**Pneumatic three-jaw centric gripper, 6 mm stroke a jaw**

**Who needs it and why**
- Builders of robot cells that load lathes and mills. They grip round parts from outside, fit their own fingers and switches, and can't have the grip let go when the air fails.
- 1,500 a year.

**Grip**
- Three jaws move together, 6 mm each, and repeat the part's centre within 0.05 mm.
- 765 N in all (255 N a jaw) at the finger faces, at 6 bar.
- Workpieces to 2.9 kg.
- With no air: still closing, with at least 185 N in all at the finger faces.
- Air at 4 to 6.5 bar; full opening at 4 bar.
- Either stroke within 0.1 s, with adjustable speed.

**Loads and life**
- Fingers up to 80 mm long; each jaw bears 255 N outward at the tip.
- Each jaw bears 1,100 N pressed straight down on its finger face.
- 10 million cycles in a dry indoor shop; IP40.

**Size and mass**
- Within a 95 mm circle with the jaws open; air fittings within 75 mm of the axis.
- At most 65 mm from mounting face to finger faces.
- At most 700 g with fittings.

**Must fit**
- Robot side: three screws on a 56 mm circle, M5 from the finger side or M6 from the robot side, and two 4 mm dowels. Adapter plates reach 90 mm across, and hoses must pass them.
- Fingers: two M4 screws a jaw, 13 mm apart, in 6 mm H7 centring seats, 17.3 and 30.3 mm from the axis when closed. Flat fingers may reach across the centre.
- Air: 6 mm hose, or through the adapter plate.
- Switches: M8 inductive and 4 mm round magnetic.

**Maker**
- A precision machine shop with sawing, turning, milling, grinding, erosion and sheet work. Suppliers cast, forge, mould, sinter, coil springs, heat-treat and coat, and sell standard pneumatic parts.

## Design

**What the grip asks for**

1. **Loads.** A 2.9 kg part weighs 28 N. At a friction of 0.1, 765 N holds 76 N, so air grip has 2.7 times the weight at the finger faces. The guides' hardest case is the long finger. The face is 11 mm above the middle of the guides, so 255 N × 91 mm = 23 N m tips each jaw.

**Moving three jaws as one**

2. **One piston and one wedge.** A cylinder for each jaw needs 255 / 0.6 = 425 mm², a 23 mm bore, and nothing ties the three together. Bell cranks tie them, but put two pin joints' play between piston and jaw. I use a three-armed wedge hook. Each arm is a T that slides in a slanted slot in its jaw, so it both pushes and pulls.

3. **Slopes at 40° to the axis.** The piston then moves 6 / tan 40° = 7.15 mm. With old grease (friction 0.14, or 8°) the jaws give cot 48° − 0.14 / cos 15° = 0.76 of the piston's force.
   - At 50° that falls to 0.48, and the grip to about 520 N.
   - At 30° the stroke grows to 10.4 mm, which leaves the outer spring 0.4 mm before it is solid.

4. **A 44 mm cylinder with a 12 mm rod.** Closing air gives 1,407 mm² × 0.6 = 844 N. The springs add 303 N and I allow 55 N for seals: (844 + 303 − 55) × 0.76 = 830 N. A 40 mm bore gives 710 N, which is too little.

**Closing without air**

5. **Two nested springs.** They give 303 N closed and 424 N open. Without air the jaws keep (303 − 35) × 0.76 = 204 N. At 4 bar the piston pushes with 608 N, which leaves 184 N at full opening for seals and guides. One 3.2 mm wire spring of the same outside diameter and forces would be solid at 18.1 mm, and the open length is 18.35 mm. The pair is 2.8 and 2.2 mm wire, shot-peened because the stress range is high.

6. **A cup-shaped piston.** The springs need 25.5 mm below the cylinder's roof, which puts their lower seat 9 mm below the joint between housing and base. A flat piston would have to seal down in the base, away from the rod's bore. The cup carries the springs on its floor while its rim, seal and magnet run in the housing. Cylinder and rod bore thus stay in one piece.

7. **Stops.** Closed, the piston's pad meets the base's floor. Open, the spacer between piston and rod meets a boss under the roof. The wedge stays 0.35 mm below the cover.

**Holding long fingers straight**

8. **Three ribs a side.** Each jaw is 28.3 mm long, with ribs 2.7 mm deep in contact and flanks at 15°. Open, about 25 mm stays in the guide: 6 × 23,200 / (6 × 2.7 × 25²) = 14 MPa. One rib a side would see 41 MPa. All twelve flanks bear, with 0.014 mm of play up and down after anodising.

9. **Jaw in wear steel at 450 HB, milled hard.** Quenching a finished jaw would move its flanks, and a wheel to correct them would have to enter a 1.0 mm gap between ribs.

10. **Housing and base in aluminium 7075-T6, hard-anodised.** They take the sliding jaws and seals at about a third of steel's weight. The head is 76 mm across for guide length. The body below is 64 mm, which leaves room for ports and switches under the head.

**Sensing and air**

11. **Switches.** A ring magnet serves both 4 mm switch slots at any piston angle. Under each jaw an M8 switch looks through a window at an adjustable steel cam. One cam has its tongue set back, so it signals open; the others signal closed and gripped.

12. **Air ways of 2.2 mm.** A 0.1 s opening stroke needs 1,521 × 71.5 = 109,000 mm³/s, or 29 m/s through 3.8 mm². The ways run on to plugged M3 ports in the mounting face for supply through the adapter.

13. **Valves on extensions.** A nipple and a socket put each throttle valve's outlet 54 mm from the axis, so the hose fitting clears a 90 mm adapter. Straight on the port it would sit at about 38 mm and foul it.

14. **A 0.91 mm cover.** The finger faces stand 0.4 mm above it, so flat fingers pass over.

**Making 1,500 a year**
- Housing: turned from bar, milled on an indexer, air ways drilled in a jig, anodised, honed. Disc cutters form the ribs' grooves with the piece leaned 15° each way.
- Base: turned and milled, anodised.
- Wedge hook: 16MnCr5, turned, milled, case-hardened with its thread masked; rod and slopes ground.
- Piston, spacer, switch stops and centring sleeves: turned.
- Cams: milled. Cover: laser-cut. Brackets: moulded in acetal, 4,500 a year. Window plugs: turned from acetal rod.
- Nipples and sockets: brass, milled and turned.
- Bought: valves, push-in fittings, magnet, O-rings, screws, pins and plugs.

**Assembly and service**
1. Fit the rod seal, then the greased jaws with their cams, part-way in.
2. Hold the wedge 12.5 mm high and put an elastic band round the jaws. Lower it; the jaws follow its slopes until the arms lie behind their hooks. Remove the band.
3. From below add spacer, springs and piston. Press them in by 19 mm and tighten the M5 × 40 screw to 5 N m. Threadlocker goes only on the 6 mm of thread that enter the wedge last, from 18.4 mm below the head's face, so that a key still frees it.
4. Screw on the base with its pin, seals and M3 plugs, then fit cover, label, window plugs, brackets, switch stops and purge plug.
5. Fit sleeves, finger screws and air fittings. Test for leaks, stroke and closing without air.

Before service, let the trapped air out at the check valve's hand vent. With the base off, the wedge rests on the housing's floor and holds the springs. The piston screw lets them out: 21.6 mm of it sits in the wedge, so 21.6 − 19 = 2.6 mm still holds when they are slack. An M5 × 25 screw would let go after 6.6 mm, with 303 − 6.6 × 17 = 190 N left in them.

The screw's thread runs 6 mm into the wedge's head and leaves a wall of 2.2 mm there. At 6.5 bar, on a part gripped with the jaws almost open, each arm bears (914 + 424) / 3 = 446 N, about 8.5 mm outside that wall. Taken as a plain ring, the wall is bent by 3 × 446 × 8.5 / 2π = 1,810 N mm, or 6 × 1,810 / (2.2 × 8.9²) = 62 MPa. The jaws' outward pull, at most 446 / tan 40° = 532 N an arm, adds 16 MPa of tension and 50 MPa of bending. The sum, 128 MPa, is about a fifth of what the steel's core yields at.

**Check against the brief**

The check valve and the long fingers' toothed pads are not in the model below; the tests they need hold up its release.
- Stroke 6 mm, jaws linked: met. Centre within 0.05 mm: to be tested.
- 765 N at the finger faces: 830 N by calculation, but the 8% to spare rests on assumed friction and seal drag, so the grip must be measured before release. At 80 mm, guide friction cuts it to about half.
- 2.9 kg: met at the faces on air at 6 bar, 2.7 times, but missed at 80 mm, about 1.5 times, at a friction of 0.1. At 4 bar only about 1.1 times is left at 80 mm. Long fingers need toothed pads with a friction of 0.1 × 2 / 1.1 = 0.18 or more, for the usual twofold hold; their grip and the marks they leave must be tested.
- 185 N without air: 204 N at the faces by calculation, not yet shown. After tolerance and settling the springs must still give 185 / 0.76 + 35 = 278 N, which their order must demand and a test confirm. The 204 N holds 2.9 kg at rest only with a friction of 0.14 or more and short fingers; smooth or heavy parts need shaped fingers. A piloted check valve with a hand vent is therefore packed with each gripper. It traps the closing air when the supply fails, whether it comes by hose or through the adapter, and the opening air unlocks it. It sits in the closing line on the robot's side of the adapter, as the fittings have only 75 − 65 = 10 mm to spare, and is fastened to the robot, so the nipple's neck bears only the hose. At a friction of 0.1, short fingers need 28 / 0.1 = 280 N to hold 2.9 kg at rest. That takes 280 / 0.76 − 303 + 55 = 120 N from the trapped air, or 0.9 bar. At 80 mm, with half the force lost and pads at 0.18, it takes 2 × 28 / 0.18 / 0.76 − 303 + 55 = 161 N, or 1.15 bar. How long it stays above these must be tested; until then the hold without supply on 2.9 kg parts that are smooth or in long fingers counts as missed.
- Opening at 4 bar: met by calculation, 608 − 424 − 55 = 129 N left after the seals to move the free jaws. 6.5 bar: met, as valves and fittings are rated for 10 bar and each M3 base screw bears (914 + 303) / 6 = 203 N, against a proof load of 2,920 N in class 8.8.
- 0.1 s: estimated 0.024 s closing and 0.05 s opening, to be tested. Speed adjustable: met by the throttle valves on hoses; supply through the adapter needs throttles in its own lines.
- 255 N at 80 mm: met. The 14 MPa on the ribs bends the housing's ridges between them, 2.5 mm thick at the root, with 6 × 14 × 2.7 × 1.5 / 2.5² = 54 MPa. 7075-T6 has a fatigue strength of about 160 MPa, or 80 MPa if anodising halves it. 1,100 N down: met, 1,100 / (6 × 2.7 × 25) = 2.7 MPa on average, and about 6 MPa at the guide's outer end with the jaw open, since the finger face's middle then lies 5 mm outside the guide's; that is under half the long finger's 14 MPa.
- 10 million cycles: to be tested. The springs' estimated fatigue safety is 1.26 peened and about 1.0 unpeened, so peening can't be skipped.
- IP40: met by calculation. Each cam's tongue is 6.5 mm wide in a 7.5 mm channel, which leaves (7.5 − 6.5) / 2 = 0.5 mm a side, too little for a 1.0 mm wire; a 5 mm tongue would leave 1.25 mm. Its root radius is 0.8 mm, to fit the cam. Each sensor window is a 6.6 mm opening, which an acetal plug closes until a switch takes its place; the bracket's upper edge keeps the plug in. The widest gap left is about 0.6 mm, at the cover's edge with the jaws open. Threads for dust covers are provided.
- Circle 82.5 mm (limit 95) over the ribs' corners with jaws open, fittings to 65 mm (75), height 57.3 mm (65): met. Mass about 605 g (700): met.
- Robot side: met, but M5 screws have only 0.1 mm of play in their 5.1 mm holes, so the adapter's threads must be well placed.
- Fingers (seats at 17.3 and 30.3 mm), flat fingers (0.4 mm above the cover), hoses (fittings 54 − 5 = 49 mm from the axis, adapter 45 mm) and adapter supply (M3 ports): met. Both kinds of switch fit; that magnet and cams trip them reliably is to be tested.
- Weak spot: the nipple's M5 neck. A 45 N side pull at the valve gives 45 × 21.7 / 5.5 = 178 MPa. Half-hard C360 yields at about 310 MPa, so tightening may add 132 MPa at most. That the neck bears a hose's tug isn't shown until its tightening torque and fatigue are worked out; nobody may lift the gripper by its valves.

design.py (build123d, millimetres) builds the pieces and their assembly, and ends with product, the parts list, where each made piece names the folder of its shop programs. Its other words: bodies: what moves as one, the first standing still; joins: how the copies of a body hold; joints: a tree, each at 0 in the pose drawn; stops: copies that meet at the end of a range; loops: pins that close a linkage; springs: their two ends; order: each copy with the way it comes from, and how far; show: about six seconds of the product at work; stands: false if it is held, hung or bolted down; mounted: what a wall, door or bench holds; along: threaded on before the wire is fixed; yearly: how many are made in a year; spec: the ratings, loads, sizes and flows of such a product; aside: pushed off its place meanwhile; drives: what moves each axis; tools: tool points with their payload. Part 1 of 2:

FILE: design.py
"""Pneumatic three-jaw centric gripper, size 64: 6 mm stroke a jaw, closed by springs when the air fails."""

from math import acos, cos, degrees, radians, sin, tan

from build123d import *


PITCH = {2: 0.4, 2.5: 0.45, 3: 0.5, 4: 0.7, 5: 0.8, 6: 1.0}  # ISO 261 coarse threads
EDGE = 0.3  # broken edges and small lead-ins
LEAD_IN, DRILL_POINT, JIG_DRILL_POINT = 0.5, 140, 118
STROKE = 6.0  # of each jaw
WEDGE_ANGLE = 40  # of the slopes, from the axis
WEDGE_RATIO = tan(radians(WEDGE_ANGLE))
PISTON_STROKE = round(STROKE / WEDGE_RATIO, 2)

# Angles round housing and base, from the jaw between the two switch slots
CLOCKING = 30  # where that jaw points in the product
JAW_ANGLES = (0, 120, 240)
FLAT_ANGLES = (60, 180, 300)
PURGE_FLAT, LABEL_FLAT = FLAT_ANGLES[:2]
PORT_SPREAD = 15
PORT_A, PORT_B = LABEL_FLAT - PORT_SPREAD, LABEL_FLAT + PORT_SPREAD  # A opens, B closes
SWITCH_ANGLES = (40, -40)
BASE_SCREW_ANGLES = [jaw + side for jaw in JAW_ANGLES for side in (-25, 25)]
DOWEL_ANGLES = (75, -75)

# Housing; heights from its joint with the base
HOUSING_H, HEAD_D, BODY_D = 37.0, 76.0, 64.0
LEDGE_LOW, LEDGE_TOP, LEDGE_FLAT = 17.3, 23.2, 32.5
WALL_FLAT, BEVEL_W, BEVEL_ANGLE = 28.0, 1.9, 30
RIM_EDGE, SEAM_EDGE = 0.4, 0.2
BEVEL_H = BEVEL_W / tan(radians(BEVEL_ANGLE))
BEVEL_TOP = WALL_FLAT - (BEVEL_H - RIM_EDGE) * tan(radians(BEVEL_ANGLE))  # where the bevel meets the top face's chamfer
LEDGE_EDGE_ANGLE = degrees(acos(2 * WALL_FLAT / HEAD_D)) - 3.5  # the ledge's chamfer stops short of the wall
MOUNT_R, MOUNT_D, SCALLOP_D = 28.0, 5.1, 10.0  # PCD 56, for ISO 4762 M5 from above or M6 from below
STAR_R, STAR_D = 17.5, 7.0  # pockets for a sprung pressure star
STAR_DEPTH = 14.0
CROSS_D, CROSS_Z = 2.8, 27.5  # a hole in the back of each scallop; it runs on into the star's pocket
SLOT_W, SLOT_FLOOR = 12.6, 22.0
CHANNEL_W, CHANNEL_FLOOR = 7.5, 20.3
WELL_D, LOBE_ROOM_W, LOBE_ROOM_R = 15.0, 10.2, 19.5  # room for the wedge
BORE_D, ROOF, ROD_BORE_D, BOSS_D, BOSS_LOW = 44.0, 16.5, 12.0, 17.5, 14.5
RUN_OUT_D = 44.6  # above the travel of the piston seal
ROD_GROOVE_D, ROD_GROOVE_W, ROD_GROOVE_Z = 14.4, 2.0, 17.0  # for an O-ring 12 x 1.5
JOINT_SEAT_D, SEAT_DEPTH = 47.2, 0.75  # face seals of 1 mm cord
SEAL_LEAD_L, SEAL_LEAD_W = 0.8, 0.4
DUST_THREAD, DUST_PITCH, DUST_Z, DUST_SPOT_D, DUST_SPOT_R = 2.5, 16.0, 19.3, 4.0, 36.5  # for dust covers
DUST_THREAD_L = 5.0

# Air
AIR_THREAD = 5  # M5 ports and stud ends, ISO 16030
PORT_Z, PORT_SPOT_H, PORT_SPOT_R = 6.0, 8.2, 31.7  # each port's sealing face is a milled flat, not a round spot
PORT_THREAD_L, PURGE_THREAD_L = 5.1, 6.5
PASSAGE_R, PASSAGE_D, PASSAGE_SEAT_D = 26.5, 2.2, 4.8
NOTCH_H = 1.5  # a notch leads from each passage into the cylinder
NOTCH_A_D, NOTCH_A_R, NOTCH_A_Z, NOTCH_A_ANGLE = 16.0, 18.6, 12.0, PORT_A - 4
NOTCH_B_D, NOTCH_B_R, NOTCH_B_Z = 12.5, 20.1, ROOF - NOTCH_H
DIRECT_THREAD_L = 4.5  # M3 ports for supply without hoses
PURGE_SIDE, PURGE_Z = 6.7, 20.1
PURGE_D, PURGE_DEPTH = 2.6, 24.0

# Places for switches
SENSOR_R, SENSOR_D, SENSOR_FLAT, WINDOW_D, RELIEF_D = 32.0, 8.1, 30.0, 6.6, 12.0  # M8 inductive switches
SENSOR_STOP = CHANNEL_FLOOR - 0.5  # a switch butts under the window's lip, 0.8 from the cam's tongue
WINDOW_PLUG_D, WINDOW_PLUG_L = SENSOR_D - 0.1, SENSOR_STOP - LEDGE_LOW
SWITCH_R, SWITCH_D, SWITCH_MOUTH, SWITCH_WAY = 27.0, 4.2, 3.3, 4.6  # C-slots for 4 mm round magnetic switches
SWITCH_TOP, SWITCH_POCKET_D, SWITCH_POCKET_R = 30.5, 6.2, 24.5
STOP_D, STOP_L, STOP_Z = 4.0, 5.0, 20.5
BRACKET_W, BRACKET_H, BRACKET_T, BRACKET_Z, BRACKET_DRAFT = 20.0, 10.6, 7.5, 11.9, 1
BRACKET_PITCH, BRACKET_HOLE_D, BRACKET_THREAD_L, BRACKET_CORNER = 13.0, 3.2, 5.5, 1.0
SENSOR_THREAD_D, BRACKET_NIP = 7.9, 0.4  # over an M8 x 1 thread; a switch holds the bracket so far off the housing
CORE_L, CORE_W, CORE_DEPTH, CORE_BLEND, CORE_PITCH = 3.2, 1.3, 5.0, 0.5, (14.0, 6.8)  # four pockets in the bracket's seating face

# Base; heights from the mounting face
BASE_H = 19.0
CHAMBER_D, CHAMBER_FLOOR, SPIGOT_D, SPIGOT_H = 41.0, 5.0, BORE_D - 0.08, 3.0
BASE_SCREW_R, BASE_SCREW_SEAT, BASE_SCREW_BORE_D, BASE_THREAD_L = 27.5, 9.0, 6.0, 7.0
M3_CLEAR, M5_CLEAR = 3.4, 5.5
MOUNT_THREAD, MOUNT_THREAD_L = 6, 12.0
DOWEL_D, DOWEL_DEPTH = 4.0, 6.0  # for ISO 2338 dowels
PIN_D, PIN_L, PIN_DEPTH = 3.0, 8.0, 4.5
REAM_STOCK, REAM_PAST = 0.2, 0.8  # a reamed hole's pilot is so much smaller and deeper

# Cover and label
COVER_D, COVER_T, COVER_SCREW_R = 26.0, 0.91, 10.0
COVER_HOLE_D, COVER_THREAD_L, COVER_MOUTH = 3.8, 5.6, 0.6
LABEL_L, LABEL_W, LABEL_T, LABEL_R, LABEL_SIDE, LABEL_GAP = 20.0, 5.2, 0.2, 23.1, 14.1, 0.1

# Jaw; x from its inner end, z from its underside
JAW_L, JAW_W, JAW_H = 28.3, 12.4, 16.1  # the finger face stands 0.4 above the cover
JAW_R, JAW_Z = 6.0, 22.2  # its place in the housing when closed
STEP_L, STEP_H = 7.3, 14.6  # the part that runs under the cover
RIB_SPAN, RIB_TIP, RIB_FLANK, RIB_PITCH, RIB_FIRST = 18.0, 0.8, 15, 3.3, 1.7
RIB_HEIGHTS = [RIB_FIRST + k * RIB_PITCH for k in range(3)]
# All twelve flanks bear, and guide the jaw sideways too; its sides and rib tips stand clear.
# The housing's anodising grows 0.013 into the play, which leaves 0.014 in all up and down and 0.05 across.
GROOVE_SPAN, FLANK_PLAY = 18.3, 0.02
FINGER_FIRST, FINGER_PITCH, FINGER_THREAD_L, FINGER_SCREW_PROUD = 11.3, 13.0, 8.0, 15.1
FINGER_XS = (FINGER_FIRST, FINGER_FIRST + FINGER_PITCH)
SLEEVE_SEAT_D, SLEEVE_SEAT_DEPTH = 6.0, 2.5
SLEEVE_D, SLEEVE_BORE, SLEEVE_L = SLEEVE_SEAT_D - 0.02, 4.2, 5.0
CAM_POCKET_X, CAM_POCKET_W, CAM_POCKET_H, CAM_POCKET_CORNER = 19.5, 8.4, 4.8, 1.25
CAM_W, CAM_H = CAM_POCKET_W - 0.1, 4.7
TONGUE_W, TONGUE_H, TONGUE_ROOT = 6.5, 1.7, 0.8  # 0.5 a side in the channel keeps a 1 mm wire out
CAM_L, OPEN_CAM_L = 4.0, 5.4
TONGUE_SETBACK, TONGUE_DROP = 4.6, 0.3  # the open cam's tongue reaches inward, below the jaw's underside
# A cam's outer face can be set from 25.8 to 27.8, and with the long screw from 27.8 to 29.5
# Jaw 1 signals open, jaw 2 closed, jaw 3 a gripped part
CAM_XS = (25.9, JAW_L, 27.0)
CAM_PULL_Y, CAM_JACK_Y, CAM_HOLE_D, CAM_THREAD_L = 1.6, -2.0, 2.2, 4.2
CAM_Z = CAM_POCKET_H - CAM_H / 2

# Wedge hook; z from the underside of its head
WEDGE_D, WEDGE_H, WEDGE_CORNER = 37.5, 8.9, 3.5
TOE_R = 17.5  # from here each lobe's sides close in at 45 degrees, to find the jaw's T-slot
WEDGE_Z = CHANNEL_FLOOR + 0.3  # its place in the housing when closed
FLANGE_W, FLANGE_T, WEB_W = 9.4, 3.0, 4.6
SLOPE_R = 20.2  # where a lobe's outer slope meets the plane of the underside
HOOK_R = SLOPE_R - FLANGE_T / cos(radians(WEDGE_ANGLE))  # and its inner slope
SLOPE_RUN = WEDGE_H * WEDGE_RATIO
HUB_LOW_R, HUB_TOP_R = 6.2, 4.0
SLOPE_PLAY, SIDE_PLAY, WEB_PLAY = 0.04, 0.2, 0.3
T_SLOT_X = SLOPE_R - JAW_R - (JAW_Z - WEDGE_Z) * WEDGE_RATIO  # the outer slope at the jaw's underside
HOOK_LEAD_Z, HOOK_LEAD = 9.8, 0.8  # a nick across the jaw's inner end blunts the hooks' feather edges
ROD_D, ROD_L, ROD_THREAD_L = ROD_BORE_D - 0.06, 16.0, 22.0  # the piston screw still holds when it has let the springs out by 19
ROD_RELIEF_D, ROD_RELIEF_W = 11.4, 1.5

# Piston, spacer and springs; the piston's z from its underside, SPACER_Z and SPRING_Z from the mounting face
PISTON_D, PISTON_H, PISTON_RIM, PISTON_FLOOR = BORE_D - 0.15, 22.8, 5.3, 5.0
CUP_D, CUP_BORE, PAD_D, PAD_H = 34.0, 30.0, 18.0, 0.6
PISTON_GROOVE_D, PISTON_GROOVE_W = 40.6, 2.65  # for an O-ring 40 x 2
PISTON_GROOVE_Z = 20.0
PISTON_SINK_D, PILOT_D, PILOT_DEPTH = 11.6, 17.0, 1.0
MAGNET_D, MAGNET_BORE, MAGNET_H = 38.0, 32.0, 3.0  # a ring, which faces both C-slots however the piston is turned
MAGNET_SEAT_D = MAGNET_D + 0.15
SPACER_D, HUB_SEAT_D = PILOT_D - 0.1, 8.1  # seats for O-rings 6 x 1
SPACER_Z = CHAMBER_FLOOR + PISTON_FLOOR - PILOT_DEPTH
SPACER_L = BASE_H + BOSS_LOW - PISTON_STROKE - SPACER_Z  # it meets the boss when the jaws are open
SPACER_SEAT = BASE_H + WEDGE_Z - ROD_L - SPACER_Z
SPRING_Z = CHAMBER_FLOOR + PISTON_FLOOR
SPRING_L = BASE_H + ROOF - SPRING_Z
# Together 303 N closed and 424 N open, so that 4 bar (608 N) opens the jaws fully
OUTER_SPRING = {"wire": 2.8, "outer": 29.0, "active_coils": 3.25, "free_length": 42.5}
INNER_SPRING = {"wire": 2.2, "outer": 22.5, "active_coils": 4.5, "free_length": 44.5}

# Air fittings
HEX_AF, HEX_CORNERS, NIPPLE_HEX_L, SOCKET_L = 7.0, 7.9, 5.0, 10.0
STUD_L, STUD_RELIEF_D, STUD_RELIEF_W, AIR_BORE = 4.5, 4.0, 1.3, 2.4  # M5 studs
SEAL_D, SEAL_T, VALVE_SEAL_D, VALVE_SEAL_T = 7.8, 0.6, 8.8, 0.8
BANJO_D, BANJO_L, BANJO_SHOULDER, BANJO_BLEND, NECK_D, NECK_END = 10.0, 10.5, 6.2, 3.6, 8.2, 13.5
STEM_D, GALLERY_D, GALLERY_L, NECK_THREAD_L = 6.5, 8.2, 5.0, 6.0
BOLT_COLLAR_D, BOLT_COLLAR_L, BOLT_AF, BOLT_HEAD_L = 9.0, 1.3, 8.0, 4.8
NEEDLE_D, NEEDLE_L, NEEDLE_PROUD, NEEDLE_SLOT = 5.0, 5.2, 1.0, 0.8
FITTING_AF, FITTING_D, FITTING_CONE, FITTING_HEX_END, FITTING_L = 9.0, 8.8, 1.5, 6.0, 9.4
TUBE_D, COLLET_D, COLLET_L, RELEASE_D, RELEASE_T, RELEASE_GAP = 6.0, 7.0, 4.0, 9.0, 1.4, 0.4  # for 6 mm tube
BARB_D, BARB_L = 7.8, 1.0
# For ports A and B: how far nipple, socket, valve bolt and valve body are turned
NIPPLE_TURNS, SOCKET_TURNS, BOLT_TURNS, VALVE_TURNS = (10, 45), (50, 5), (50, 30), (-38, -24)

# Screws: thread, length, head diameter, key
FINGER_SCREW, BASE_SCREW = (4, 22, 7.0, 3.0), (3, 16, 5.5, 2.5)
COVER_SCREW, BRACKET_SCREW, CAM_SCREW, PISTON_SCREW = (2.5, 6, 5.0, 1.5), (3, 12, 6.0, 2.0), (2, 10, 4.0, 1.3), (5, 40, 11.2, 3.0)
LONG_CAM_SCREW = (CAM_SCREW[0], 12, *CAM_SCREW[2:])  # for the cam that stands flush with its jaw's end
# Set screws: thread, length, key
PURGE_PLUG, DIRECT_PLUG, STOP_SCREW, JACK_SCREW = (5, 5, 2.5), (3, 3, 1.5), (2.5, 3, 1.3), (2, 8, 0.9)
PLUG_SUNK = 0.2
SET_SCREW_TIP = 0.76  # of the thread's diameter
# O-rings: bore, cord
PISTON_RING, ROD_RING, HUB_RING, JOINT_RING, PASSAGE_RING = (40, 2), (12, 1.5), (6, 1), (45, 1), (2.5, 1)

UP = (Align.CENTER, Align.CENTER, Align.MIN)
DOWN = (Align.CENTER, Align.CENTER, Align.MAX)
OUTWARD = (Align.MIN, Align.CENTER)


def polar(r, angle, z=0.0):
    return (r * cos(radians(angle)), r * sin(radians(angle)), z)


def rise(d, chord):
    """How far a chord lies from its circle's centre."""
    return (d ** 2 - chord ** 2) ** 0.5 / 2


def around(r, angles, z=0.0):
    """Places on a circle, each with its x pointing outward."""
    return [Pos(polar(r, angle, z)) * Rot(0, 0, angle) for angle in angles]


def underside(r, angles, z=0.0):
    """Places on a circle of a face that looks down."""
    return [place * Rot(180, 0, 0) for place in around(r, angles, z)]


def facing(angle, r, z=0.0, side=0.0):
    """An upright plane r from the axis that looks outward; its y is up."""
    across = Vector(polar(1, angle + 90))
    return Plane(Vector(polar(r, angle, z)) + across * side, x_dir=across, z_dir=polar(1, angle))


def slope_plane(x):
    """The wedge's slope through (x, 0, 0): its x runs uphill, its z points down and inward."""
    s, c = sin(radians(WEDGE_ANGLE)), cos(radians(WEDGE_ANGLE))
    return Plane((x, 0, 0), x_dir=(-s, 0, c), z_dir=(-c, 0, -s))


def turned(profile, mode=Mode.ADD):
    """Feature: a profile of (radius, z) revolved about Z."""
    with BuildSketch(Plane.XZ) as section:
        Polygon(*profile, align=None)
    revolve(section.sketch, Axis.Z, mode=mode)


def hole(d, depth, mouth=0.0):
    """Feature: a hole down from the current places, its mouth chamfered."""
    Cylinder(d / 2, depth, align=DOWN, mode=Mode.SUBTRACT)
    if mouth:
        Cone(d / 2, d / 2 + mouth, mouth, align=DOWN, mode=Mode.SUBTRACT)


def drilling(d, depth, point=DRILL_POINT):
    """Feature: a hole with its drill's point."""
    hole(d, depth)
    with Locations((0, 0, -depth)):
        Cone(0, d / 2, d / 2 / tan(radians(point / 2)), align=DOWN, mode=Mode.SUBTRACT)


def reamed_hole(d, depth):
    hole(d, depth, EDGE)
    hole(d - REAM_STOCK, depth + REAM_PAST)


def core_depth(size, length):
    """Depth of the tap drill under a blind thread."""
    return length + 1.6 * PITCH[size]


def tapped_hole(size, length, mouth=0.0):
    hole(size, length, mouth)
    hole(size - PITCH[size], core_depth(size, length))


def rib_half(y, play=0.0):
    """Half the thickness of a guide rib, y from the jaw's middle."""
    return RIB_TIP / 2 + (RIB_SPAN / 2 - y) * tan(radians(RIB_FLANK)) + play


def guide_section(width, span, low, high, play=0.0):
    """The multi-tooth guide as (y, z), z from the jaw's underside."""
    root, tip = rib_half(width / 2, play), rib_half(span / 2, play)
    side = [(width / 2, low)]
    for z in RIB_HEIGHTS:
        side += [(width / 2, z - root), (span / 2, z - tip), (span / 2, z + tip), (width / 2, z + root)]
    side.append((width / 2, high))
    return side + [(-y, z) for y, z in reversed(side)]


def make_housing():
    head, body, bore, rod = HEAD_D / 2, BODY_D / 2, BORE_D / 2, ROD_BORE_D / 2
    with BuildPart() as housing:
        # Turned body with cylinder, spring boss and rod bore
        turned([(JOINT_SEAT_D / 2, 0), (body - SEAM_EDGE, 0), (body, SEAM_EDGE), (body, LEDGE_LOW), (head, LEDGE_LOW),
                (head, HOUSING_H - RIM_EDGE), (head - RIM_EDGE, HOUSING_H), (WELL_D / 2, HOUSING_H), (WELL_D / 2, CHANNEL_FLOOR),
                (rod + EDGE, CHANNEL_FLOOR), (rod, CHANNEL_FLOOR - EDGE), (rod, BOSS_LOW + EDGE), (rod + EDGE, BOSS_LOW),
                (BOSS_D / 2 - EDGE, BOSS_LOW), (BOSS_D / 2, BOSS_LOW + EDGE), (BOSS_D / 2, ROOF), (RUN_OUT_D / 2, ROOF), (RUN_OUT_D / 2, BOSS_LOW),
                (bore, BOSS_LOW), (bore, SEAT_DEPTH + SEAL_LEAD_L), (bore + SEAL_LEAD_W, SEAT_DEPTH), (JOINT_SEAT_D / 2, SEAT_DEPTH)])
        with Locations((0, 0, ROD_GROOVE_Z)):
            Cylinder(ROD_GROOVE_D / 2, ROD_GROOVE_W, mode=Mode.SUBTRACT)

        # Three flats: ledge, wall and bevel, and the chamfer on the ledge's round ends
        for angle in FLAT_ANGLES:
            with BuildSketch(Plane.XZ.rotated((0, 0, angle))):
                Polygon((LEDGE_FLAT, 0), (HEAD_D, 0), (HEAD_D, HOUSING_H), (WALL_FLAT - BEVEL_W, HOUSING_H), (WALL_FLAT, HOUSING_H - BEVEL_H),
                        (WALL_FLAT, LEDGE_TOP), (LEDGE_FLAT - RIM_EDGE, LEDGE_TOP), (LEDGE_FLAT, LEDGE_TOP - RIM_EDGE), align=None)
            extrude(amount=head, both=True, mode=Mode.SUBTRACT)
            with BuildSketch(Plane.XZ.rotated((0, 0, angle - LEDGE_EDGE_ANGLE))):
                with Locations((head, LEDGE_TOP)):
                    Polygon((-RIM_EDGE, 0), (RIM_EDGE, -2 * RIM_EDGE), (RIM_EDGE, 0), align=None)
            revolve(axis=Axis.Z, revolution_arc=2 * LEDGE_EDGE_ANGLE, mode=Mode.SUBTRACT)

        # Scallops and bevels with broken edges, mounting and cross holes, pockets for the pressure star, cover threads
        with Locations(*around(MOUNT_R, FLAT_ANGLES, HOUSING_H)):
            hole(SCALLOP_D, HOUSING_H - LEDGE_TOP)
        scallops = housing.faces(Select.LAST).filter_by(GeomType.CYLINDER)
        chamfer([edge for edge in scallops.edges() if edge.center().Z > LEDGE_TOP + EDGE], RIM_EDGE)
        for angle in FLAT_ANGLES:
            with BuildSketch(Plane.XZ.rotated((0, 0, angle))):
                with Locations((BEVEL_TOP, HOUSING_H)):
                    Polygon((-RIM_EDGE, 0), (RIM_EDGE, -2 * RIM_EDGE), (RIM_EDGE, 0), align=None)
            extrude(amount=head, both=True, mode=Mode.SUBTRACT)
        with Locations(*around(MOUNT_R, FLAT_ANGLES, LEDGE_TOP)):
            hole(MOUNT_D, LEDGE_TOP, SEAM_EDGE)
        with Locations(*[facing(angle, MOUNT_R, CROSS_Z) for angle in FLAT_ANGLES]):
            hole(CROSS_D, MOUNT_R - STAR_R)
        with Locations(*around(STAR_R, FLAT_ANGLES, HOUSING_H)):
            hole(STAR_D, STAR_DEPTH, SEAM_EDGE)
        with Locations(*around(COVER_SCREW_R, FLAT_ANGLES, HOUSING_H)):
            tapped_hole(COVER_SCREW[0], COVER_THREAD_L, COVER_MOUTH)

        # Multi-tooth guides with broken top edges, cam channels and room for the wedge's lobes
        for angle in JAW_ANGLES:
            with BuildSketch(facing(angle, 0, JAW_Z)):
                Polygon(*guide_section(SLOT_W, GROOVE_SPAN, SLOT_FLOOR - JAW_Z, HOUSING_H - JAW_Z, FLANK_PLAY), align=None)
                with Locations((0, HOUSING_H - JAW_Z)):
                    Trapezoid(SLOT_W + 2 * SEAM_EDGE, SEAM_EDGE, 45, rotation=180, align=(Align.CENTER, Align.MIN))
            extrude(amount=HEAD_D, mode=Mode.SUBTRACT)
        with BuildSketch(Plane.XY.offset(CHANNEL_FLOOR)):
            with Locations(*around(0, JAW_ANGLES)):
                Rectangle(HEAD_D, CHANNEL_W, align=OUTWARD)
                Rectangle(LOBE_ROOM_R, LOBE_ROOM_W, align=OUTWARD)
            with Locations(*around(LOBE_ROOM_R, JAW_ANGLES)):
                Circle(LOBE_ROOM_W / 2)
        extrude(amount=SLOT_FLOOR - CHANNEL_FLOOR, mode=Mode.SUBTRACT)

        # Under each jaw: bracket flat, sensor groove and window, and the threads of bracket and dust cover
        with BuildSketch():
            with Locations(*around(SENSOR_FLAT, JAW_ANGLES)):
                Rectangle(head, body, align=OUTWARD)
        extrude(amount=LEDGE_LOW, mode=Mode.SUBTRACT)
        with Locations(*underside(SENSOR_R, JAW_ANGLES)):
            hole(SENSOR_D, SENSOR_STOP)
            hole(WINDOW_D, SLOT_FLOOR)
        for angle in JAW_ANGLES:
            with BuildSketch(facing(angle, DUST_SPOT_R, DUST_Z - DUST_SPOT_D / 2)):
                with GridLocations(DUST_PITCH, 0, 2, 1):
                    SlotCenterToCenter(DUST_SPOT_D, DUST_SPOT_D, rotation=90)
            extrude(amount=head - DUST_SPOT_R, mode=Mode.SUBTRACT)
        with Locations(*[facing(angle, DUST_SPOT_R, DUST_Z) for angle in JAW_ANGLES]), GridLocations(DUST_PITCH, 0, 2, 1):
            tapped_hole(DUST_THREAD, DUST_THREAD_L)
        with Locations(*[facing(angle, SENSOR_FLAT, BRACKET_Z) for angle in JAW_ANGLES]), GridLocations(BRACKET_PITCH, 0, 2, 1):
            tapped_hole(BRACKET_SCREW[0], BRACKET_THREAD_L)

        # C-slots and their end pockets
        with BuildSketch():
            with Locations(*around(SWITCH_R, SWITCH_ANGLES)):
                Circle(SWITCH_D / 2)
                Rectangle(head - SWITCH_R, SWITCH_MOUTH, align=OUTWARD)
        extrude(amount=SWITCH_TOP, mode=Mode.SUBTRACT)
        with Locations(*[facing(angle, head, SWITCH_TOP) for angle in SWITCH_ANGLES]):
            hole(SWITCH_POCKET_D, head - SWITCH_POCKET_R)

        # Air: two side ports, their passages, the notch above the piston, and the purge port
        with Locations(*[facing(angle, PORT_SPOT_R, PORT_Z) for angle in (PORT_A, PORT_B)]):
            Box(2 * PORT_SPOT_H, PORT_SPOT_H, head - PORT_SPOT_R, align=UP, mode=Mode.SUBTRACT)
            tapped_hole(AIR_THREAD, PORT_THREAD_L)
        for angle, depth in ((PORT_A, PORT_Z), (PORT_B, ROOF)):
            with Locations(*underside(PASSAGE_R, [angle])):
                drilling(PASSAGE_D, depth, JIG_DRILL_POINT)
        with Locations(polar(NOTCH_B_R, PORT_B, NOTCH_B_Z)):
            Cylinder(NOTCH_B_D / 2, NOTCH_H, align=UP, mode=Mode.SUBTRACT)
        with Locations(facing(PURGE_FLAT, LEDGE_FLAT, PURGE_Z, PURGE_SIDE)):
            tapped_hole(PURGE_PLUG[0], PURGE_THREAD_L)
            drilling(PURGE_D, PURGE_DEPTH)

        # Joint with the base
        with Locations(*underside(BASE_SCREW_R, BASE_SCREW_ANGLES)):
            tapped_hole(BASE_SCREW[0], BASE_THREAD_L)
        with Locations(*underside(MOUNT_R, DOWEL_ANGLES[:1])):
            reamed_hole(PIN_D, PIN_DEPTH)

        # Label pocket
        with BuildSketch(Plane(around(LABEL_R, [LABEL_FLAT], HOUSING_H)[0])):
            with Locations((0, LABEL_SIDE)):
                SlotOverall(LABEL_L, LABEL_W, rotation=90)
        extrude(amount=-LABEL_T, mode=Mode.SUBTRACT)
    return housing.part


def make_base():
    body, spigot, chamber, top = BODY_D / 2, SPIGOT_D / 2, CHAMBER_D / 2, BASE_H + SPIGOT_H
    with BuildPart() as base:
        turned([(0, 0), (body - RIM_EDGE, 0), (body, RIM_EDGE), (body, BASE_H - SEAM_EDGE), (body - SEAM_EDGE, BASE_H), (spigot, BASE_H),
                (spigot, top - EDGE), (spigot - EDGE, top), (chamber + EDGE, top), (chamber, top - EDGE), (chamber, CHAMBER_FLOOR), (0, CHAMBER_FLOOR)])

        # Ways for the switches and their leads
        with BuildSketch():
            with Locations(*around(SENSOR_FLAT, JAW_ANGLES)):
                Rectangle(body, body, align=OUTWARD)
            with Locations(*around(SENSOR_R, JAW_ANGLES)):
                Circle(RELIEF_D / 2)
            with Locations(*around(SWITCH_R, SWITCH_ANGLES)):
                Circle(SWITCH_WAY / 2)
                Rectangle(body, SWITCH_WAY, align=OUTWARD)
        extrude(amount=BASE_H, mode=Mode.SUBTRACT)

        # Robot face
        with Locations(*underside(MOUNT_R, FLAT_ANGLES)):
            hole(MOUNT_D, BASE_H)
            hole(MOUNT_THREAD, MOUNT_THREAD_L)
        with Locations(*underside(MOUNT_R, DOWEL_ANGLES)):
            reamed_hole(DOWEL_D, DOWEL_DEPTH)

        # Joint with the housing
        with Locations(*underside(BASE_SCREW_R, BASE_SCREW_ANGLES)):
            hole(BASE_SCREW_BORE_D, BASE_SCREW_SEAT, EDGE)
            hole(M3_CLEAR, BASE_H)
        with Locations(*around(MOUNT_R, DOWEL_ANGLES[:1], BASE_H)):
            reamed_hole(PIN_D, PIN_L / 2)

        # Air: passages with their seal seats, direct ports, and the notch under the piston
        with Locations(*around(PASSAGE_R, (PORT_A, PORT_B), BASE_H)):
            hole(PASSAGE_SEAT_D, SEAT_DEPTH)
            hole(PASSAGE_D, BASE_H)
        with Locations(*underside(PASSAGE_R, (PORT_A, PORT_B))):
            tapped_hole(DIRECT_PLUG[0], DIRECT_THREAD_L)
        with Locations(polar(NOTCH_A_R, NOTCH_A_ANGLE, NOTCH_A_Z)):
            Cylinder(NOTCH_A_D / 2, NOTCH_H, align=UP, mode=Mode.SUBTRACT)
    return base.part


def make_jaw():
    with BuildPart() as jaw:
        with BuildSketch(Plane.YZ):
            Polygon(*guide_section(JAW_W, RIB_SPAN, 0, JAW_H), align=None)
        extrude(amount=JAW_L)
        with BuildSketch(Plane.XY.offset(STEP_H)):
            Rectangle(STEP_L, RIB_SPAN, align=OUTWARD)
        extrude(amount=JAW_H - STEP_H, mode=Mode.SUBTRACT)

        # Chamfers round the finger face, and lead-ins on both ends of the ribs and sides
        ends = jaw.faces().sort_by(Axis.X)
        rib_ends = (ends[0].edges() + ends[-1].edges()).filter_by(Axis.Y, reverse=True)
        chamfer(jaw.faces().sort_by(Axis.Z)[-1].edges() + rib_ends, EDGE)

        # Slanted T-slot for the wedge
        with Locations(slope_plane(T_SLOT_X).offset(-SLOPE_PLAY)):
            Box(2 * JAW_L, FLANGE_W + 2 * SIDE_PLAY, FLANGE_T + 2 * SLOPE_PLAY, align=UP, mode=Mode.SUBTRACT)
            Box(2 * JAW_L, WEB_W + 2 * WEB_PLAY, JAW_H, align=UP, mode=Mode.SUBTRACT)
        with Locations((0, 0, HOOK_LEAD_Z)):
            Box(2 * HOOK_LEAD, RIB_SPAN, HOOK_LEAD, align=UP, mode=Mode.SUBTRACT)

        # Finger face: M4 threads under 6 H7 sleeve seats
        with Locations(*[(x, 0, JAW_H) for x in FINGER_XS]):
            hole(SLEEVE_SEAT_D, SLEEVE_SEAT_DEPTH, EDGE)
            tapped_hole(FINGER_SCREW[0], FINGER_THREAD_L)

        # Pocket and thread for the switch cam
        with BuildSketch():
            with Locations((CAM_POCKET_X, 0)):
                RectangleRounded(JAW_L, CAM_POCKET_W, CAM_POCKET_CORNER, align=OUTWARD)
        extrude(amount=CAM_POCKET_H, mode=Mode.SUBTRACT)
        with Locations(facing(0, CAM_POCKET_X, CAM_Z, CAM_PULL_Y)):
            tapped_hole(CAM_SCREW[0], CAM_THREAD_L)
    return jaw.part


def make_wedge_hook():
    half = FLANGE_W / 2
    with BuildPart() as wedge:
        # Three-armed head, each toe pointed both ways
        with BuildSketch() as star:
            with Locations(*around(0, JAW_ANGLES)):
                Polygon((0, -half), (TOE_R, -half), (TOE_R + half, 0), (TOE_R, half), (0, half), align=None)
            fillet(star.vertices().sort_by_distance((0, 0, 0))[:3], WEDGE_CORNER)
            Circle(WEDGE_D / 2, mode=Mode.INTERSECT)
        extrude(amount=WEDGE_H)

        # Each arm's outer slope, and a groove in both its sides for the jaw's hooks
        for angle in JAW_ANGLES:
            middle = Plane.XZ.rotated((0, 0, angle))
            with BuildSketch(middle):
                Polygon((SLOPE_R, 0), (SLOPE_R, WEDGE_H), (SLOPE_R - SLOPE_RUN, WEDGE_H), align=None)
            extrude(amount=FLANGE_W, both=True, mode=Mode.SUBTRACT)
            for side in (1, -1):
                with BuildSketch(middle.offset(side * WEB_W / 2)):
                    Polygon((HUB_LOW_R, 0), (HOOK_R, 0), (HOOK_R - SLOPE_RUN, WEDGE_H), (HUB_TOP_R, WEDGE_H), align=None)
                extrude(amount=side * FLANGE_W, mode=Mode.SUBTRACT)

        # Rod, with a relief for the grinding wheel and a lead-in for its seal
        turned([(0, 0), (0, -ROD_L), (ROD_D / 2 - SEAL_LEAD_W, -ROD_L), (ROD_D / 2, SEAL_LEAD_L - ROD_L), (ROD_D / 2, -ROD_RELIEF_W),
                (ROD_RELIEF_D / 2, -ROD_RELIEF_W), (ROD_RELIEF_D / 2, 0)])
        with Locations(*underside(0, [0], -ROD_L)):
            tapped_hole(PISTON_SCREW[0], ROD_THREAD_L)
    return wedge.part


def make_piston():
    rim, cup, bore, rim_low = PISTON_D / 2, CUP_D / 2, CUP_BORE / 2, PISTON_H - PISTON_RIM
    with BuildPart() as piston:
        turned([(0, 0), (PAD_D / 2, 0), (PAD_D / 2 + PAD_H, PAD_H), (cup - LEAD_IN, PAD_H), (cup, PAD_H + LEAD_IN), (cup, rim_low),
                (rim - EDGE, rim_low), (rim, rim_low + EDGE), (rim, PISTON_H - EDGE), (rim - EDGE, PISTON_H),
                (bore, PISTON_H), (bore, PISTON_FLOOR), (0, PISTON_FLOOR)])
        with BuildSketch(Plane.XZ):
            with Locations((PISTON_GROOVE_D / 2, PISTON_GROOVE_Z)):
                Rectangle(PISTON_RIM, PISTON_GROOVE_W, align=OUTWARD)
        revolve(axis=Axis.Z, mode=Mode.SUBTRACT)
        with Locations((0, 0, PISTON_FLOOR)):
            hole(PILOT_D, PILOT_DEPTH, EDGE)
        with Locations(*underside(0, [0])):
            hole(M5_CLEAR, PISTON_FLOOR, (PISTON_SINK_D - M5_CLEAR) / 2)
        with Locations((0, 0, PISTON_H)):
            hole(MAGNET_SEAT_D, MAGNET_H, EDGE)
        with Locations((0, 0, PISTON_H - MAGNET_H)):
            Cone(bore, bore + EDGE, EDGE, align=DOWN, mode=Mode.SUBTRACT)
    return piston.part


def make_spacer():
    with BuildPart() as spacer:
        Cylinder(SPACER_D / 2, SPACER_L, align=UP)
        chamfer(spacer.edges().filter_by(GeomType.CIRCLE), EDGE)
        with Locations((0, 0, SPACER_L)):
            hole(ROD_BORE_D, SPACER_L - SPACER_SEAT, EDGE)
            hole(M5_CLEAR, SPACER_L)

        # A ring at each end shuts the screw's hole, which would join the two chambers
        with Locations(Pos(0, 0, SPACER_SEAT), *underside(0, [0])):
            hole(HUB_SEAT_D, SEAT_DEPTH)
    return spacer.part


def make_cover():
    with BuildPart() as cover:
        Cylinder(COVER_D / 2, COVER_T, align=UP)
        with Locations(*around(COVER_SCREW_R, FLAT_ANGLES, COVER_T)):
            hole(COVER_HOLE_D, COVER_T, (COVER_SCREW[2] - COVER_HOLE_D) / 2)
    return cover.part


def make_centring_sleeve():
    with BuildPart() as sleeve:
        Cylinder(SLEEVE_D / 2, SLEEVE_L, align=UP)
        chamfer(sleeve.edges().filter_by(GeomType.CIRCLE), EDGE)
        Hole(SLEEVE_BORE / 2)
    return sleeve.part


def cam_blank(length):
    """Feature: a cam's body and tongue, below z = 0. One screw pulls it into the jaw, the other stands it off, and the pocket's walls keep it square."""
    with BuildSketch() as section:
        Rectangle(CAM_W, CAM_H)
        Rectangle(TONGUE_W, CAM_H / 2 + TONGUE_H, align=(Align.CENTER, Align.MAX))
        fillet(section.vertices().sort_by_distance((0, 0, 0))[:2], TONGUE_ROOT)
    extrude(section.sketch, amount=-length)
    with Locations((CAM_PULL_Y, 0)):
        hole(CAM_HOLE_D, length, (CAM_SCREW[2] - CAM_HOLE_D) / 2)
    with Locations((CAM_JACK_Y, 0)):
        hole(JACK_SCREW[0], length)


def make_switch_cam():
    """Its tongue lies over the switch while the jaw is closed or grips, and leaves it as the jaw opens."""
    with BuildPart() as cam:
        cam_blank(CAM_L)
    return cam.part


def make_open_cam():
    """Its tongue is set back, and comes over the switch only at the end of the opening stroke."""
    with BuildPart() as cam:
        cam_blank(TONGUE_SETBACK + CAM_L)
        with Locations((0, -CAM_H / 2, 0)):
            Box(2 * CAM_W, CAM_H, TONGUE_SETBACK, align=(Align.CENTER, Align.MAX, Align.MAX), mode=Mode.SUBTRACT)
        with Locations((0, -CAM_H / 2 - TONGUE_DROP, -OPEN_CAM_L)):
            Box(2 * CAM_W, 2 * CAM_H, CAM_L, align=(Align.CENTER, Align.MIN, Align.MAX), mode=Mode.SUBTRACT)
    return cam.part


def make_switch_stop():
    with BuildPart() as stop:
        Cylinder(STOP_D / 2, STOP_L)
        chamfer(stop.edges().filter_by(GeomType.CIRCLE), EDGE)
        with Locations(facing(0, 0)):
            Hole(STOP_SCREW[0] / 2)
    return stop.part


def make_sensor_bracket():
    """Its screws, at 0.2 N m, draw the saddle tight round a switch before the feet can seat; without one it lies on the housing (z = 0)."""
    middle, lean = SENSOR_R - SENSOR_FLAT - (SENSOR_D - SENSOR_THREAD_D) - BRACKET_NIP, tan(radians(2 * BRACKET_DRAFT))
    with BuildPart() as bracket:
        with BuildSketch():
            RectangleRounded(BRACKET_W, BRACKET_H, BRACKET_CORNER)
        extrude(amount=BRACKET_T, taper=BRACKET_DRAFT)

        # Saddle for the switch
        with BuildSketch(Plane.XZ):
            with BuildLine():
                r = SENSOR_D / 2
                ThreePointArc((r, middle), (0, middle + r), (-r, middle))
                Polyline((-r, middle), (-r - lean * middle, 0), (r + lean * middle, 0), (r, middle))
            make_face()
        extrude(amount=BRACKET_H, both=True, mode=Mode.SUBTRACT)
        with Locations((0, 0, BRACKET_T)), GridLocations(BRACKET_PITCH, 0, 2, 1):
            hole(BRACKET_HOLE_D, BRACKET_T, (BRACKET_SCREW[2] - BRACKET_HOLE_D) / 2)
        with BuildSketch():
            with GridLocations(*CORE_PITCH, 2, 2):
                SlotOverall(CORE_L, CORE_W)
        extrude(amount=CORE_DEPTH, taper=BRACKET_DRAFT, mode=Mode.SUBTRACT)
        fillet(bracket.edges(Select.LAST).group_by(Axis.Z)[-1], CORE_BLEND)
    return bracket.part


def make_window_plug():
    """It closes a sensor window until a switch takes its place; the bracket's upper edge keeps it in."""
    with BuildPart() as plug:
        Cylinder(WINDOW_PLUG_D / 2, WINDOW_PLUG_L, align=UP)
        chamfer(plug.edges().sort_by(Axis.Z)[-1], EDGE)
    return plug.part


def make_label():
    with BuildPart() as label:
        with BuildSketch():
            SlotOverall(LABEL_L - 2 * LABEL_GAP, LABEL_W - 2 * LABEL_GAP, rotation=90)
        extrude(amount=LABEL_T)
    return label.part


def hexagon_blank(af, corners, low, high):
    """The turned outline of a hexagon with chamfered corners."""
    drop = (corners - af) / 2
    return [(af / 2 - 0.1, low), (corners / 2, low + drop), (corners / 2, high - drop), (af / 2 - 0.1, high)]


def flats(af, low, high):
    """Feature: six spanner flats."""
    with BuildSketch(Plane.XY.offset(low)) as waste:
        Circle(af)
        RegularPolygon(af / 2, 6, major_radius=False, mode=Mode.SUBTRACT)
    extrude(waste.sketch, amount=high - low, mode=Mode.SUBTRACT)


def stud_outline():
    """An M5 stud below z = 0, from its tip to its shoulder."""
    r = AIR_THREAD / 2
    return [(r - LEAD_IN, -STUD_L), (r, LEAD_IN - STUD_L), (r, -STUD_RELIEF_W), (STUD_RELIEF_D / 2, -STUD_RELIEF_W), (STUD_RELIEF_D / 2, 0)]


def make_double_nipple():
    """Its M5 neck bears 45 N sideways at the valve: a hose's pull, but not a lift or knock."""
    end = [(AIR_BORE / 2, -STUD_L), *stud_outline()]
    with BuildPart() as nipple:
        turned([*end, *hexagon_blank(HEX_AF, HEX_CORNERS, 0, NIPPLE_HEX_L), *[(r, NIPPLE_HEX_L - z) for r, z in reversed(end)]])
        flats(HEX_AF, 0, NIPPLE_HEX_L)
    return nipple.part


def make_port_socket():
    with BuildPart() as socket:
        turned([(AIR_THREAD / 2, 0), *hexagon_blank(HEX_AF, HEX_CORNERS, 0, SOCKET_L), (AIR_THREAD / 2, SOCKET_L)])  # tapped right through
        flats(HEX_AF, 0, SOCKET_L)
    return socket.part


def make_ring(outer, bore, height):
    with BuildPart() as ring:
        Cylinder(outer / 2, height, align=UP)
        Hole(bore / 2)
    return ring.part


def make_outer_spring():
    return make_ring(OUTER_SPRING["outer"], OUTER_SPRING["outer"] - 2 * OUTER_SPRING["wire"], SPRING_L)


def make_inner_spring():
    return make_ring(INNER_SPRING["outer"], INNER_SPRING["outer"] - 2 * INNER_SPRING["wire"], SPRING_L)


# Bought parts


def key_socket(key, top, depth):
    """Feature: a hexagon socket."""
    with BuildSketch(Plane.XY.offset(top)) as socket:
        RegularPolygon(key / 2, 6, major_radius=False)
    extrude(socket.sketch, amount=-depth, mode=Mode.SUBTRACT)


def make_cap_screw(d, length, head, key):
    edge = d / 10
    with BuildPart() as screw:
        turned([(0, -length), (d / 2 - edge, -length), (d / 2, edge - length), (d / 2, 0), (head / 2, 0), (head / 2, d - edge), (head / 2 - edge, d), (0, d)])
        key_socket(key, d, 0.55 * d)
    return screw.part


def make_countersunk_screw(d, length, head, key):
    edge = d / 10
    with BuildPart() as screw:
        turned([(0, -length), (d / 2 - edge, -length), (d / 2, edge - length), (d / 2, (d - head) / 2), (head / 2, 0), (0, 0)])
        key_socket(key, 0, 0.44 * d)
    return screw.part


def make_set_screw(d, length, key):
    with BuildPart() as screw:
        Cylinder(d / 2, length, align=DOWN)
        chamfer(screw.edges().sort_by(Axis.Z)[0], (1 - SET_SCREW_TIP) * d / 2)
        key_socket(key, 0, 0.39 * length)
    return screw.part


def make_pin(d, length, edge):
    with BuildPart() as pin:
        Cylinder(d / 2, length, align=UP)
        chamfer(pin.edges().filter_by(GeomType.CIRCLE), edge)
    return pin.part


def make_o_ring(bore, cord):
    with BuildPart() as ring:
        Torus((bore + cord) / 2, cord / 2)
    return ring.part


def make_valve_body():
    """The swivelling banjo of the flow control valve; its outlet points to -y."""
    with BuildPart() as body:
        with BuildSketch():
            Circle(BANJO_D / 2)
            Rectangle(BANJO_D, BANJO_SHOULDER, align=(Align.CENTER, Align.MAX))
        extrude(amount=BANJO_L)
        chamfer(body.edges().filter_by(Plane.XY), EDGE)
        with BuildSketch(Plane.XY.offset(BANJO_L / 2)):
            Polygon((NECK_D / 2, -BANJO_SHOULDER), (BANJO_D, -BANJO_SHOULDER), (BANJO_D, BANJO_BLEND - BANJO_SHOULDER), align=None)
        revolve(axis=Axis((0, 0, BANJO_L / 2), (0, 1, 0)), mode=Mode.SUBTRACT)
        with Locations(facing(-90, NECK_END, BANJO_L / 2)):
            Cylinder(NECK_D / 2, NECK_END - BANJO_SHOULDER, align=DOWN)
            hole(AIR_THREAD, NECK_THREAD_L)
            hole(AIR_BORE, NECK_END)
        Hole(STEM_D / 2)
        with Locations((0, 0, BANJO_L / 2)):
            Cylinder(GALLERY_D / 2, GALLERY_L, mode=Mode.SUBTRACT)
    return body.part

def make_valve_bolt():
    collar, top = BANJO_L + BOLT_COLLAR_L, BANJO_L + BOLT_HEAD_L
    with BuildPart() as bolt:
        turned([(AIR_BORE / 2, -STUD_L), *stud_outline(), (STEM_D / 2, 0), (STEM_D / 2, BANJO_L), (BOLT_COLLAR_D / 2, BANJO_L),
                (BOLT_COLLAR_D / 2, top - EDGE), (BOLT_COLLAR_D / 2 - EDGE, top), (AIR_BORE / 2, top)])
        flats(BOLT_AF, collar, top)
        with Locations((0, 0, top)):
            hole(NEEDLE_D, NEEDLE_L - NEEDLE_PROUD, EDGE)
        with Locations(facing(-90, 0, BANJO_L / 2)):
            Hole(PASSAGE_D / 2)
    return bolt.part


def make_valve_needle():
    """Its slotted end is z = 0."""
    with BuildPart() as needle:
        turned([(0, 0), (0, -2 * NEEDLE_L), (AIR_BORE / 2, -NEEDLE_L), (NEEDLE_D / 2, -NEEDLE_L), (NEEDLE_D / 2, -LEAD_IN), (NEEDLE_D / 2 - LEAD_IN, 0)])
        Box(2 * NEEDLE_D, NEEDLE_SLOT, NEEDLE_SLOT, align=DOWN, mode=Mode.SUBTRACT)
    return needle.part


def make_push_in_fitting():
    corners = 1.1 * FITTING_AF / 2
    with BuildPart() as fitting:
        turned([(AIR_BORE / 2, -STUD_L), *stud_outline(), (SEAL_D / 2, 0), (corners, FITTING_CONE), (corners, FITTING_HEX_END - LEAD_IN),
                (FITTING_D / 2, FITTING_HEX_END), (FITTING_D / 2, FITTING_L), (AIR_BORE / 2, FITTING_L)])
        flats(FITTING_AF, 0, FITTING_HEX_END)
        with Locations((0, 0, FITTING_L)):
            hole(COLLET_D, COLLET_L)
            hole(TUBE_D, FITTING_L - FITTING_CONE)
        with Locations((0, 0, FITTING_L - COLLET_L + BARB_L)):
            hole(BARB_D, BARB_L)
    return fitting.part


def make_release_ring():
    """z = 0 is the mouth of the fitting."""
    with BuildPart() as ring:
        turned([(TUBE_D / 2, -COLLET_L), (BARB_D / 2, -COLLET_L), (BARB_D / 2, BARB_L - COLLET_L), (COLLET_D / 2, BARB_L - COLLET_L),
                (COLLET_D / 2, RELEASE_GAP), (RELEASE_D / 2, RELEASE_GAP),
                (RELEASE_D / 2, RELEASE_GAP + RELEASE_T), (TUBE_D / 2, RELEASE_GAP + RELEASE_T)])
        fillet(ring.faces().sort_by(Axis.Z)[-1].edges(), LEAD_IN)
    return ring.part


if __name__ == "__main__":
    jaw, sleeve, cam, stop, bracket = make_jaw(), make_centring_sleeve(), make_switch_cam(), make_switch_stop(), make_sensor_bracket()
    window_plug, nipple, socket = make_window_plug(), make_double_nipple(), make_port_socket()
    valve_body, valve_bolt, needle = make_valve_body(), make_valve_bolt(), make_valve_needle()
    fitting, release_ring = make_push_in_fitting(), make_release_ring()
    sealing_ring, valve_seal = make_ring(SEAL_D, AIR_THREAD, SEAL_T), make_ring(VALVE_SEAL_D, AIR_THREAD, VALVE_SEAL_T)
    finger_screw, base_screw = make_cap_screw(*FINGER_SCREW), make_cap_screw(*BASE_SCREW)
    cover_screw, bracket_screw, cam_screw = (make_countersunk_screw(*size) for size in (COVER_SCREW, BRACKET_SCREW, CAM_SCREW))
    direct_plug, stop_screw, jack_screw = (make_set_screw(*size) for size in (DIRECT_PLUG, STOP_SCREW, JACK_SCREW))
    passage_ring, hub_ring = make_o_ring(*PASSAGE_RING), make_o_ring(*HUB_RING)

    on_base = Rot(0, 0, CLOCKING)
    on_housing = on_base * Pos(0, 0, BASE_H)
    on_piston = on_base * Pos(0, 0, CHAMBER_FLOOR)
    on_jaws = [on_housing * place for place in around(JAW_R, JAW_ANGLES, JAW_Z)]
    on_fingers = [place * Pos(x, 0, JAW_H) for place in on_jaws for x in FINGER_XS]
    on_cams = [place * facing(0, x, CAM_Z).location for place, x in zip(on_jaws, CAM_XS)]
    on_brackets = [on_housing * facing(angle, SENSOR_FLAT, BRACKET_Z).location for angle in JAW_ANGLES]
    on_ports = [on_housing * facing(angle, PORT_SPOT_R, PORT_Z).location for angle in (PORT_A, PORT_B)]
    on_nipples = [place * Pos(0, 0, SEAL_T) for place in on_ports]
    on_sockets = [place * Pos(0, 0, NIPPLE_HEX_L + SEAL_T) for place in on_nipples]
    on_valves = [place * Pos(0, 0, SOCKET_L + VALVE_SEAL_T) for place in on_sockets]
    on_banjos = [place * Rot(0, 0, turn) for place, turn in zip(on_valves, VALVE_TURNS)]
    on_fittings = [place * facing(-90, NECK_END + SEAL_T, BANJO_L / 2).location for place in on_banjos]

    # Each switch stop's screw bears on the floor of the C-slot and lifts the stop against its lips
    stop_r = SWITCH_R + rise(SWITCH_D, SWITCH_MOUTH) - rise(STOP_D, SWITCH_MOUTH)
    stop_screw_r = SWITCH_R - rise(SWITCH_D, SET_SCREW_TIP * STOP_SCREW[0]) + STOP_SCREW[1]

    assembly = Compound(children=[
        on_housing * make_housing(),  # Housing-1
        on_base * make_base(),  # Base-1
        *[place * jaw for place in on_jaws],  # Jaw
        on_housing * Pos(0, 0, WEDGE_Z) * make_wedge_hook(),  # Wedge hook-1
        on_piston * make_piston(),  # Piston-1
        Pos(0, 0, SPACER_Z) * make_spacer(),  # Spacer-1
        Pos(0, 0, SPRING_Z) * make_outer_spring(),  # Outer spring-1
        Pos(0, 0, SPRING_Z) * make_inner_spring(),  # Inner spring-1
        on_piston * Pos(0, 0, (PISTON_SINK_D - PISTON_SCREW[2]) / 2) * Rot(180, 0, 0) * make_countersunk_screw(*PISTON_SCREW),  # Piston screw-1
        on_piston * Pos(0, 0, PISTON_H - MAGNET_H) * make_ring(MAGNET_D, MAGNET_BORE, MAGNET_H),  # Magnet-1
        on_piston * Pos(0, 0, PISTON_GROOVE_Z) * make_o_ring(*PISTON_RING),  # Piston seal-1
        on_housing * Pos(0, 0, ROD_GROOVE_Z) * make_o_ring(*ROD_RING),  # Rod seal-1
        *[Pos(0, 0, SPACER_Z + z) * hub_ring for z in (SEAT_DEPTH / 2, SPACER_SEAT - SEAT_DEPTH / 2)],  # Hub seal
        on_housing * Pos(0, 0, SEAT_DEPTH / 2) * make_o_ring(*JOINT_RING),  # Base seal-1
        *[on_housing * place * passage_ring for place in around(PASSAGE_R, (PORT_A, PORT_B), -SEAT_DEPTH / 2)],  # Passage seal
        on_housing * Pos(polar(MOUNT_R, DOWEL_ANGLES[0], -PIN_L / 2)) * make_pin(PIN_D, PIN_L, EDGE),  # Locating pin-1
        *[on_base * place * base_screw for place in underside(BASE_SCREW_R, BASE_SCREW_ANGLES, BASE_SCREW_SEAT)],  # Base screw
        *[on_base * place * direct_plug for place in underside(PASSAGE_R, (PORT_A, PORT_B), PLUG_SUNK)],  # Direct port plug
        on_housing * facing(PURGE_FLAT, LEDGE_FLAT - PLUG_SUNK, PURGE_Z, PURGE_SIDE).location * make_set_screw(*PURGE_PLUG),  # Purge plug-1
        on_housing * Pos(0, 0, HOUSING_H) * make_cover(),  # Cover-1
        *[on_housing * place * cover_screw for place in around(COVER_SCREW_R, FLAT_ANGLES, HOUSING_H + COVER_T)],  # Cover screw
        on_housing * Rot(0, 0, LABEL_FLAT) * Pos(LABEL_R, LABEL_SIDE, HOUSING_H - LABEL_T) * make_label(),  # Label-1
        *[place * Pos(0, 0, -SLEEVE_SEAT_DEPTH) * sleeve for place in on_fingers],  # Centring sleeve
        *[place * Pos(0, 0, FINGER_SCREW_PROUD) * finger_screw for place in on_fingers],  # Finger screw
        on_cams[0] * make_open_cam(),  # Open cam-1
        *[place * cam for place in on_cams[1:]],  # Switch cam
        *[place * Pos(CAM_PULL_Y, 0, 0) * cam_screw for place in on_cams[::2]],  # Cam screw
        on_cams[1] * Pos(CAM_PULL_Y, 0, 0) * make_countersunk_screw(*LONG_CAM_SCREW),  # Long cam screw-1
        *[place * facing(0, CAM_POCKET_X + JACK_SCREW[1], CAM_Z, CAM_JACK_Y).location * jack_screw for place in on_jaws],  # Jack screw
        *[on_housing * place * window_plug for place in around(SENSOR_R, JAW_ANGLES, LEDGE_LOW)],  # Window plug
        *[place * bracket for place in on_brackets],  # Sensor bracket
        *[place * Pos(side * BRACKET_PITCH / 2, 0, BRACKET_T) * bracket_screw for place in on_brackets for side in (-1, 1)],  # Bracket screw
        *[on_housing * place * stop for place in around(stop_r, SWITCH_ANGLES, STOP_Z)],  # Switch stop
        *[on_housing * facing(angle, stop_screw_r, STOP_Z).location * stop_screw for angle in SWITCH_ANGLES],  # Stop screw
        *[place * Pos(0, 0, -SEAL_T) * sealing_ring for place in on_nipples + on_sockets + on_fittings],  # Sealing ring
        *[place * Rot(0, 0, turn) * nipple for place, turn in zip(on_nipples, NIPPLE_TURNS)],  # Double nipple
        *[place * Rot(0, 0, turn) * socket for place, turn in zip(on_sockets, SOCKET_TURNS)],  # Port socket
        *[place * Pos(0, 0, -VALVE_SEAL_T) * valve_seal for place in on_valves],  # Valve washer
        *[place * valve_body for place in on_banjos],  # Valve body
        *[place * Rot(0, 0, turn) * valve_bolt for place, turn in zip(on_valves, BOLT_TURNS)],  # Valve bolt
        *[place * Pos(0, 0, BANJO_L + BOLT_HEAD_L + NEEDLE_PROUD) * needle for place in on_valves],  # Valve needle
        *[place * fitting for place in on_fittings],  # Push-in fitting
        *[place * Pos(0, 0, FITTING_L) * release_ring for place in on_fittings],  # Release ring
    ])


def copies(name, count):
    return [f"{name}-{k + 1}" for k in range(count)]


def outward(angle, r=1.0, z=0.0):
    """A direction or point of the housing, in the product's frame."""
    return list(polar(r, angle + CLOCKING, z))


def put(names, way, travel=30):
    return {"put": [names] if isinstance(names, str) else names, "from": way, "travel": travel}


def thread(male, d, start, end):
    return {"male": male, "d": d, "pitch": PITCH[d], "from": list(start), "to": list(end)}


def din_7991(d, length, head, key):
    return {"bought": f"countersunk socket screw DIN 7991 M{d}x{length}", "material": "steel", "finish": "zinc steel",
            "threads": [thread(True, d, (0, 0, (d - head) / 2), (0, 0, -length))]}


def jaw_with_cam(n):
    return [f"Jaw-{n}", CAMS[n - 1], f"Jack screw-{n}", CAM_SCREWS[n - 1]]


def bracket_steps(n, angle):
    return [put(f"Window plug-{n}", BELOW, 45), put(f"Sensor bracket-{n}", outward(angle)), put([f"Bracket screw-{2 * n - 1}", f"Bracket screw-{2 * n}"], outward(angle))]


def outlet_way(angle, turn):
    return outward(angle + 90, sin(radians(turn)), -cos(radians(turn)))


def port_steps(n, angle, turn):
    way, outlet = outward(angle), outlet_way(angle, turn)
    return [*[put(name, way) for name in (f"Sealing ring-{n}", f"Double nipple-{n}", f"Sealing ring-{n + 2}", f"Port socket-{n}", f"Valve washer-{n}")],
            put([f"Valve body-{n}", f"Valve bolt-{n}", f"Valve needle-{n}"], way),
            put(f"Sealing ring-{n + 4}", outlet), put([f"Push-in fitting-{n}", f"Release ring-{n}"], outlet)]


def tube_mouth(angle, turn):
    """A point in the push-in fitting of a port."""
    r = PORT_SPOT_R + 2 * SEAL_T + NIPPLE_HEX_L + SOCKET_L + VALVE_SEAL_T + BANJO_L / 2
    return list(Vector(outward(angle, r, BASE_H + PORT_Z)) + Vector(outlet_way(angle, turn)) * (NECK_END + FITTING_L - COLLET_L))


ABOVE, BELOW = [0, 0, 1], [0, 0, -1]
VALVE, FITTING = "one-way flow control valve M5, banjo type, 10 bar", "push-in fitting M5 for 6 mm tube, 10 bar"
STUD = thread(True, AIR_THREAD, (0, 0, -STUD_RELIEF_W), (0, 0, -STUD_L))
JAWS, CAMS = list(enumerate(JAW_ANGLES, 1)), ["Open cam-1", *copies("Switch cam", 2)]
CAM_SCREWS = ["Cam screw-1", "Long cam screw-1", "Cam screw-2"]
FINGER_R, FINGER_Z = JAW_R + FINGER_FIRST + FINGER_PITCH / 2, BASE_H + JAW_Z + JAW_H  # the middle of a finger face
LONGEST_FINGER, CLEAR_BORE = 80, 2.0
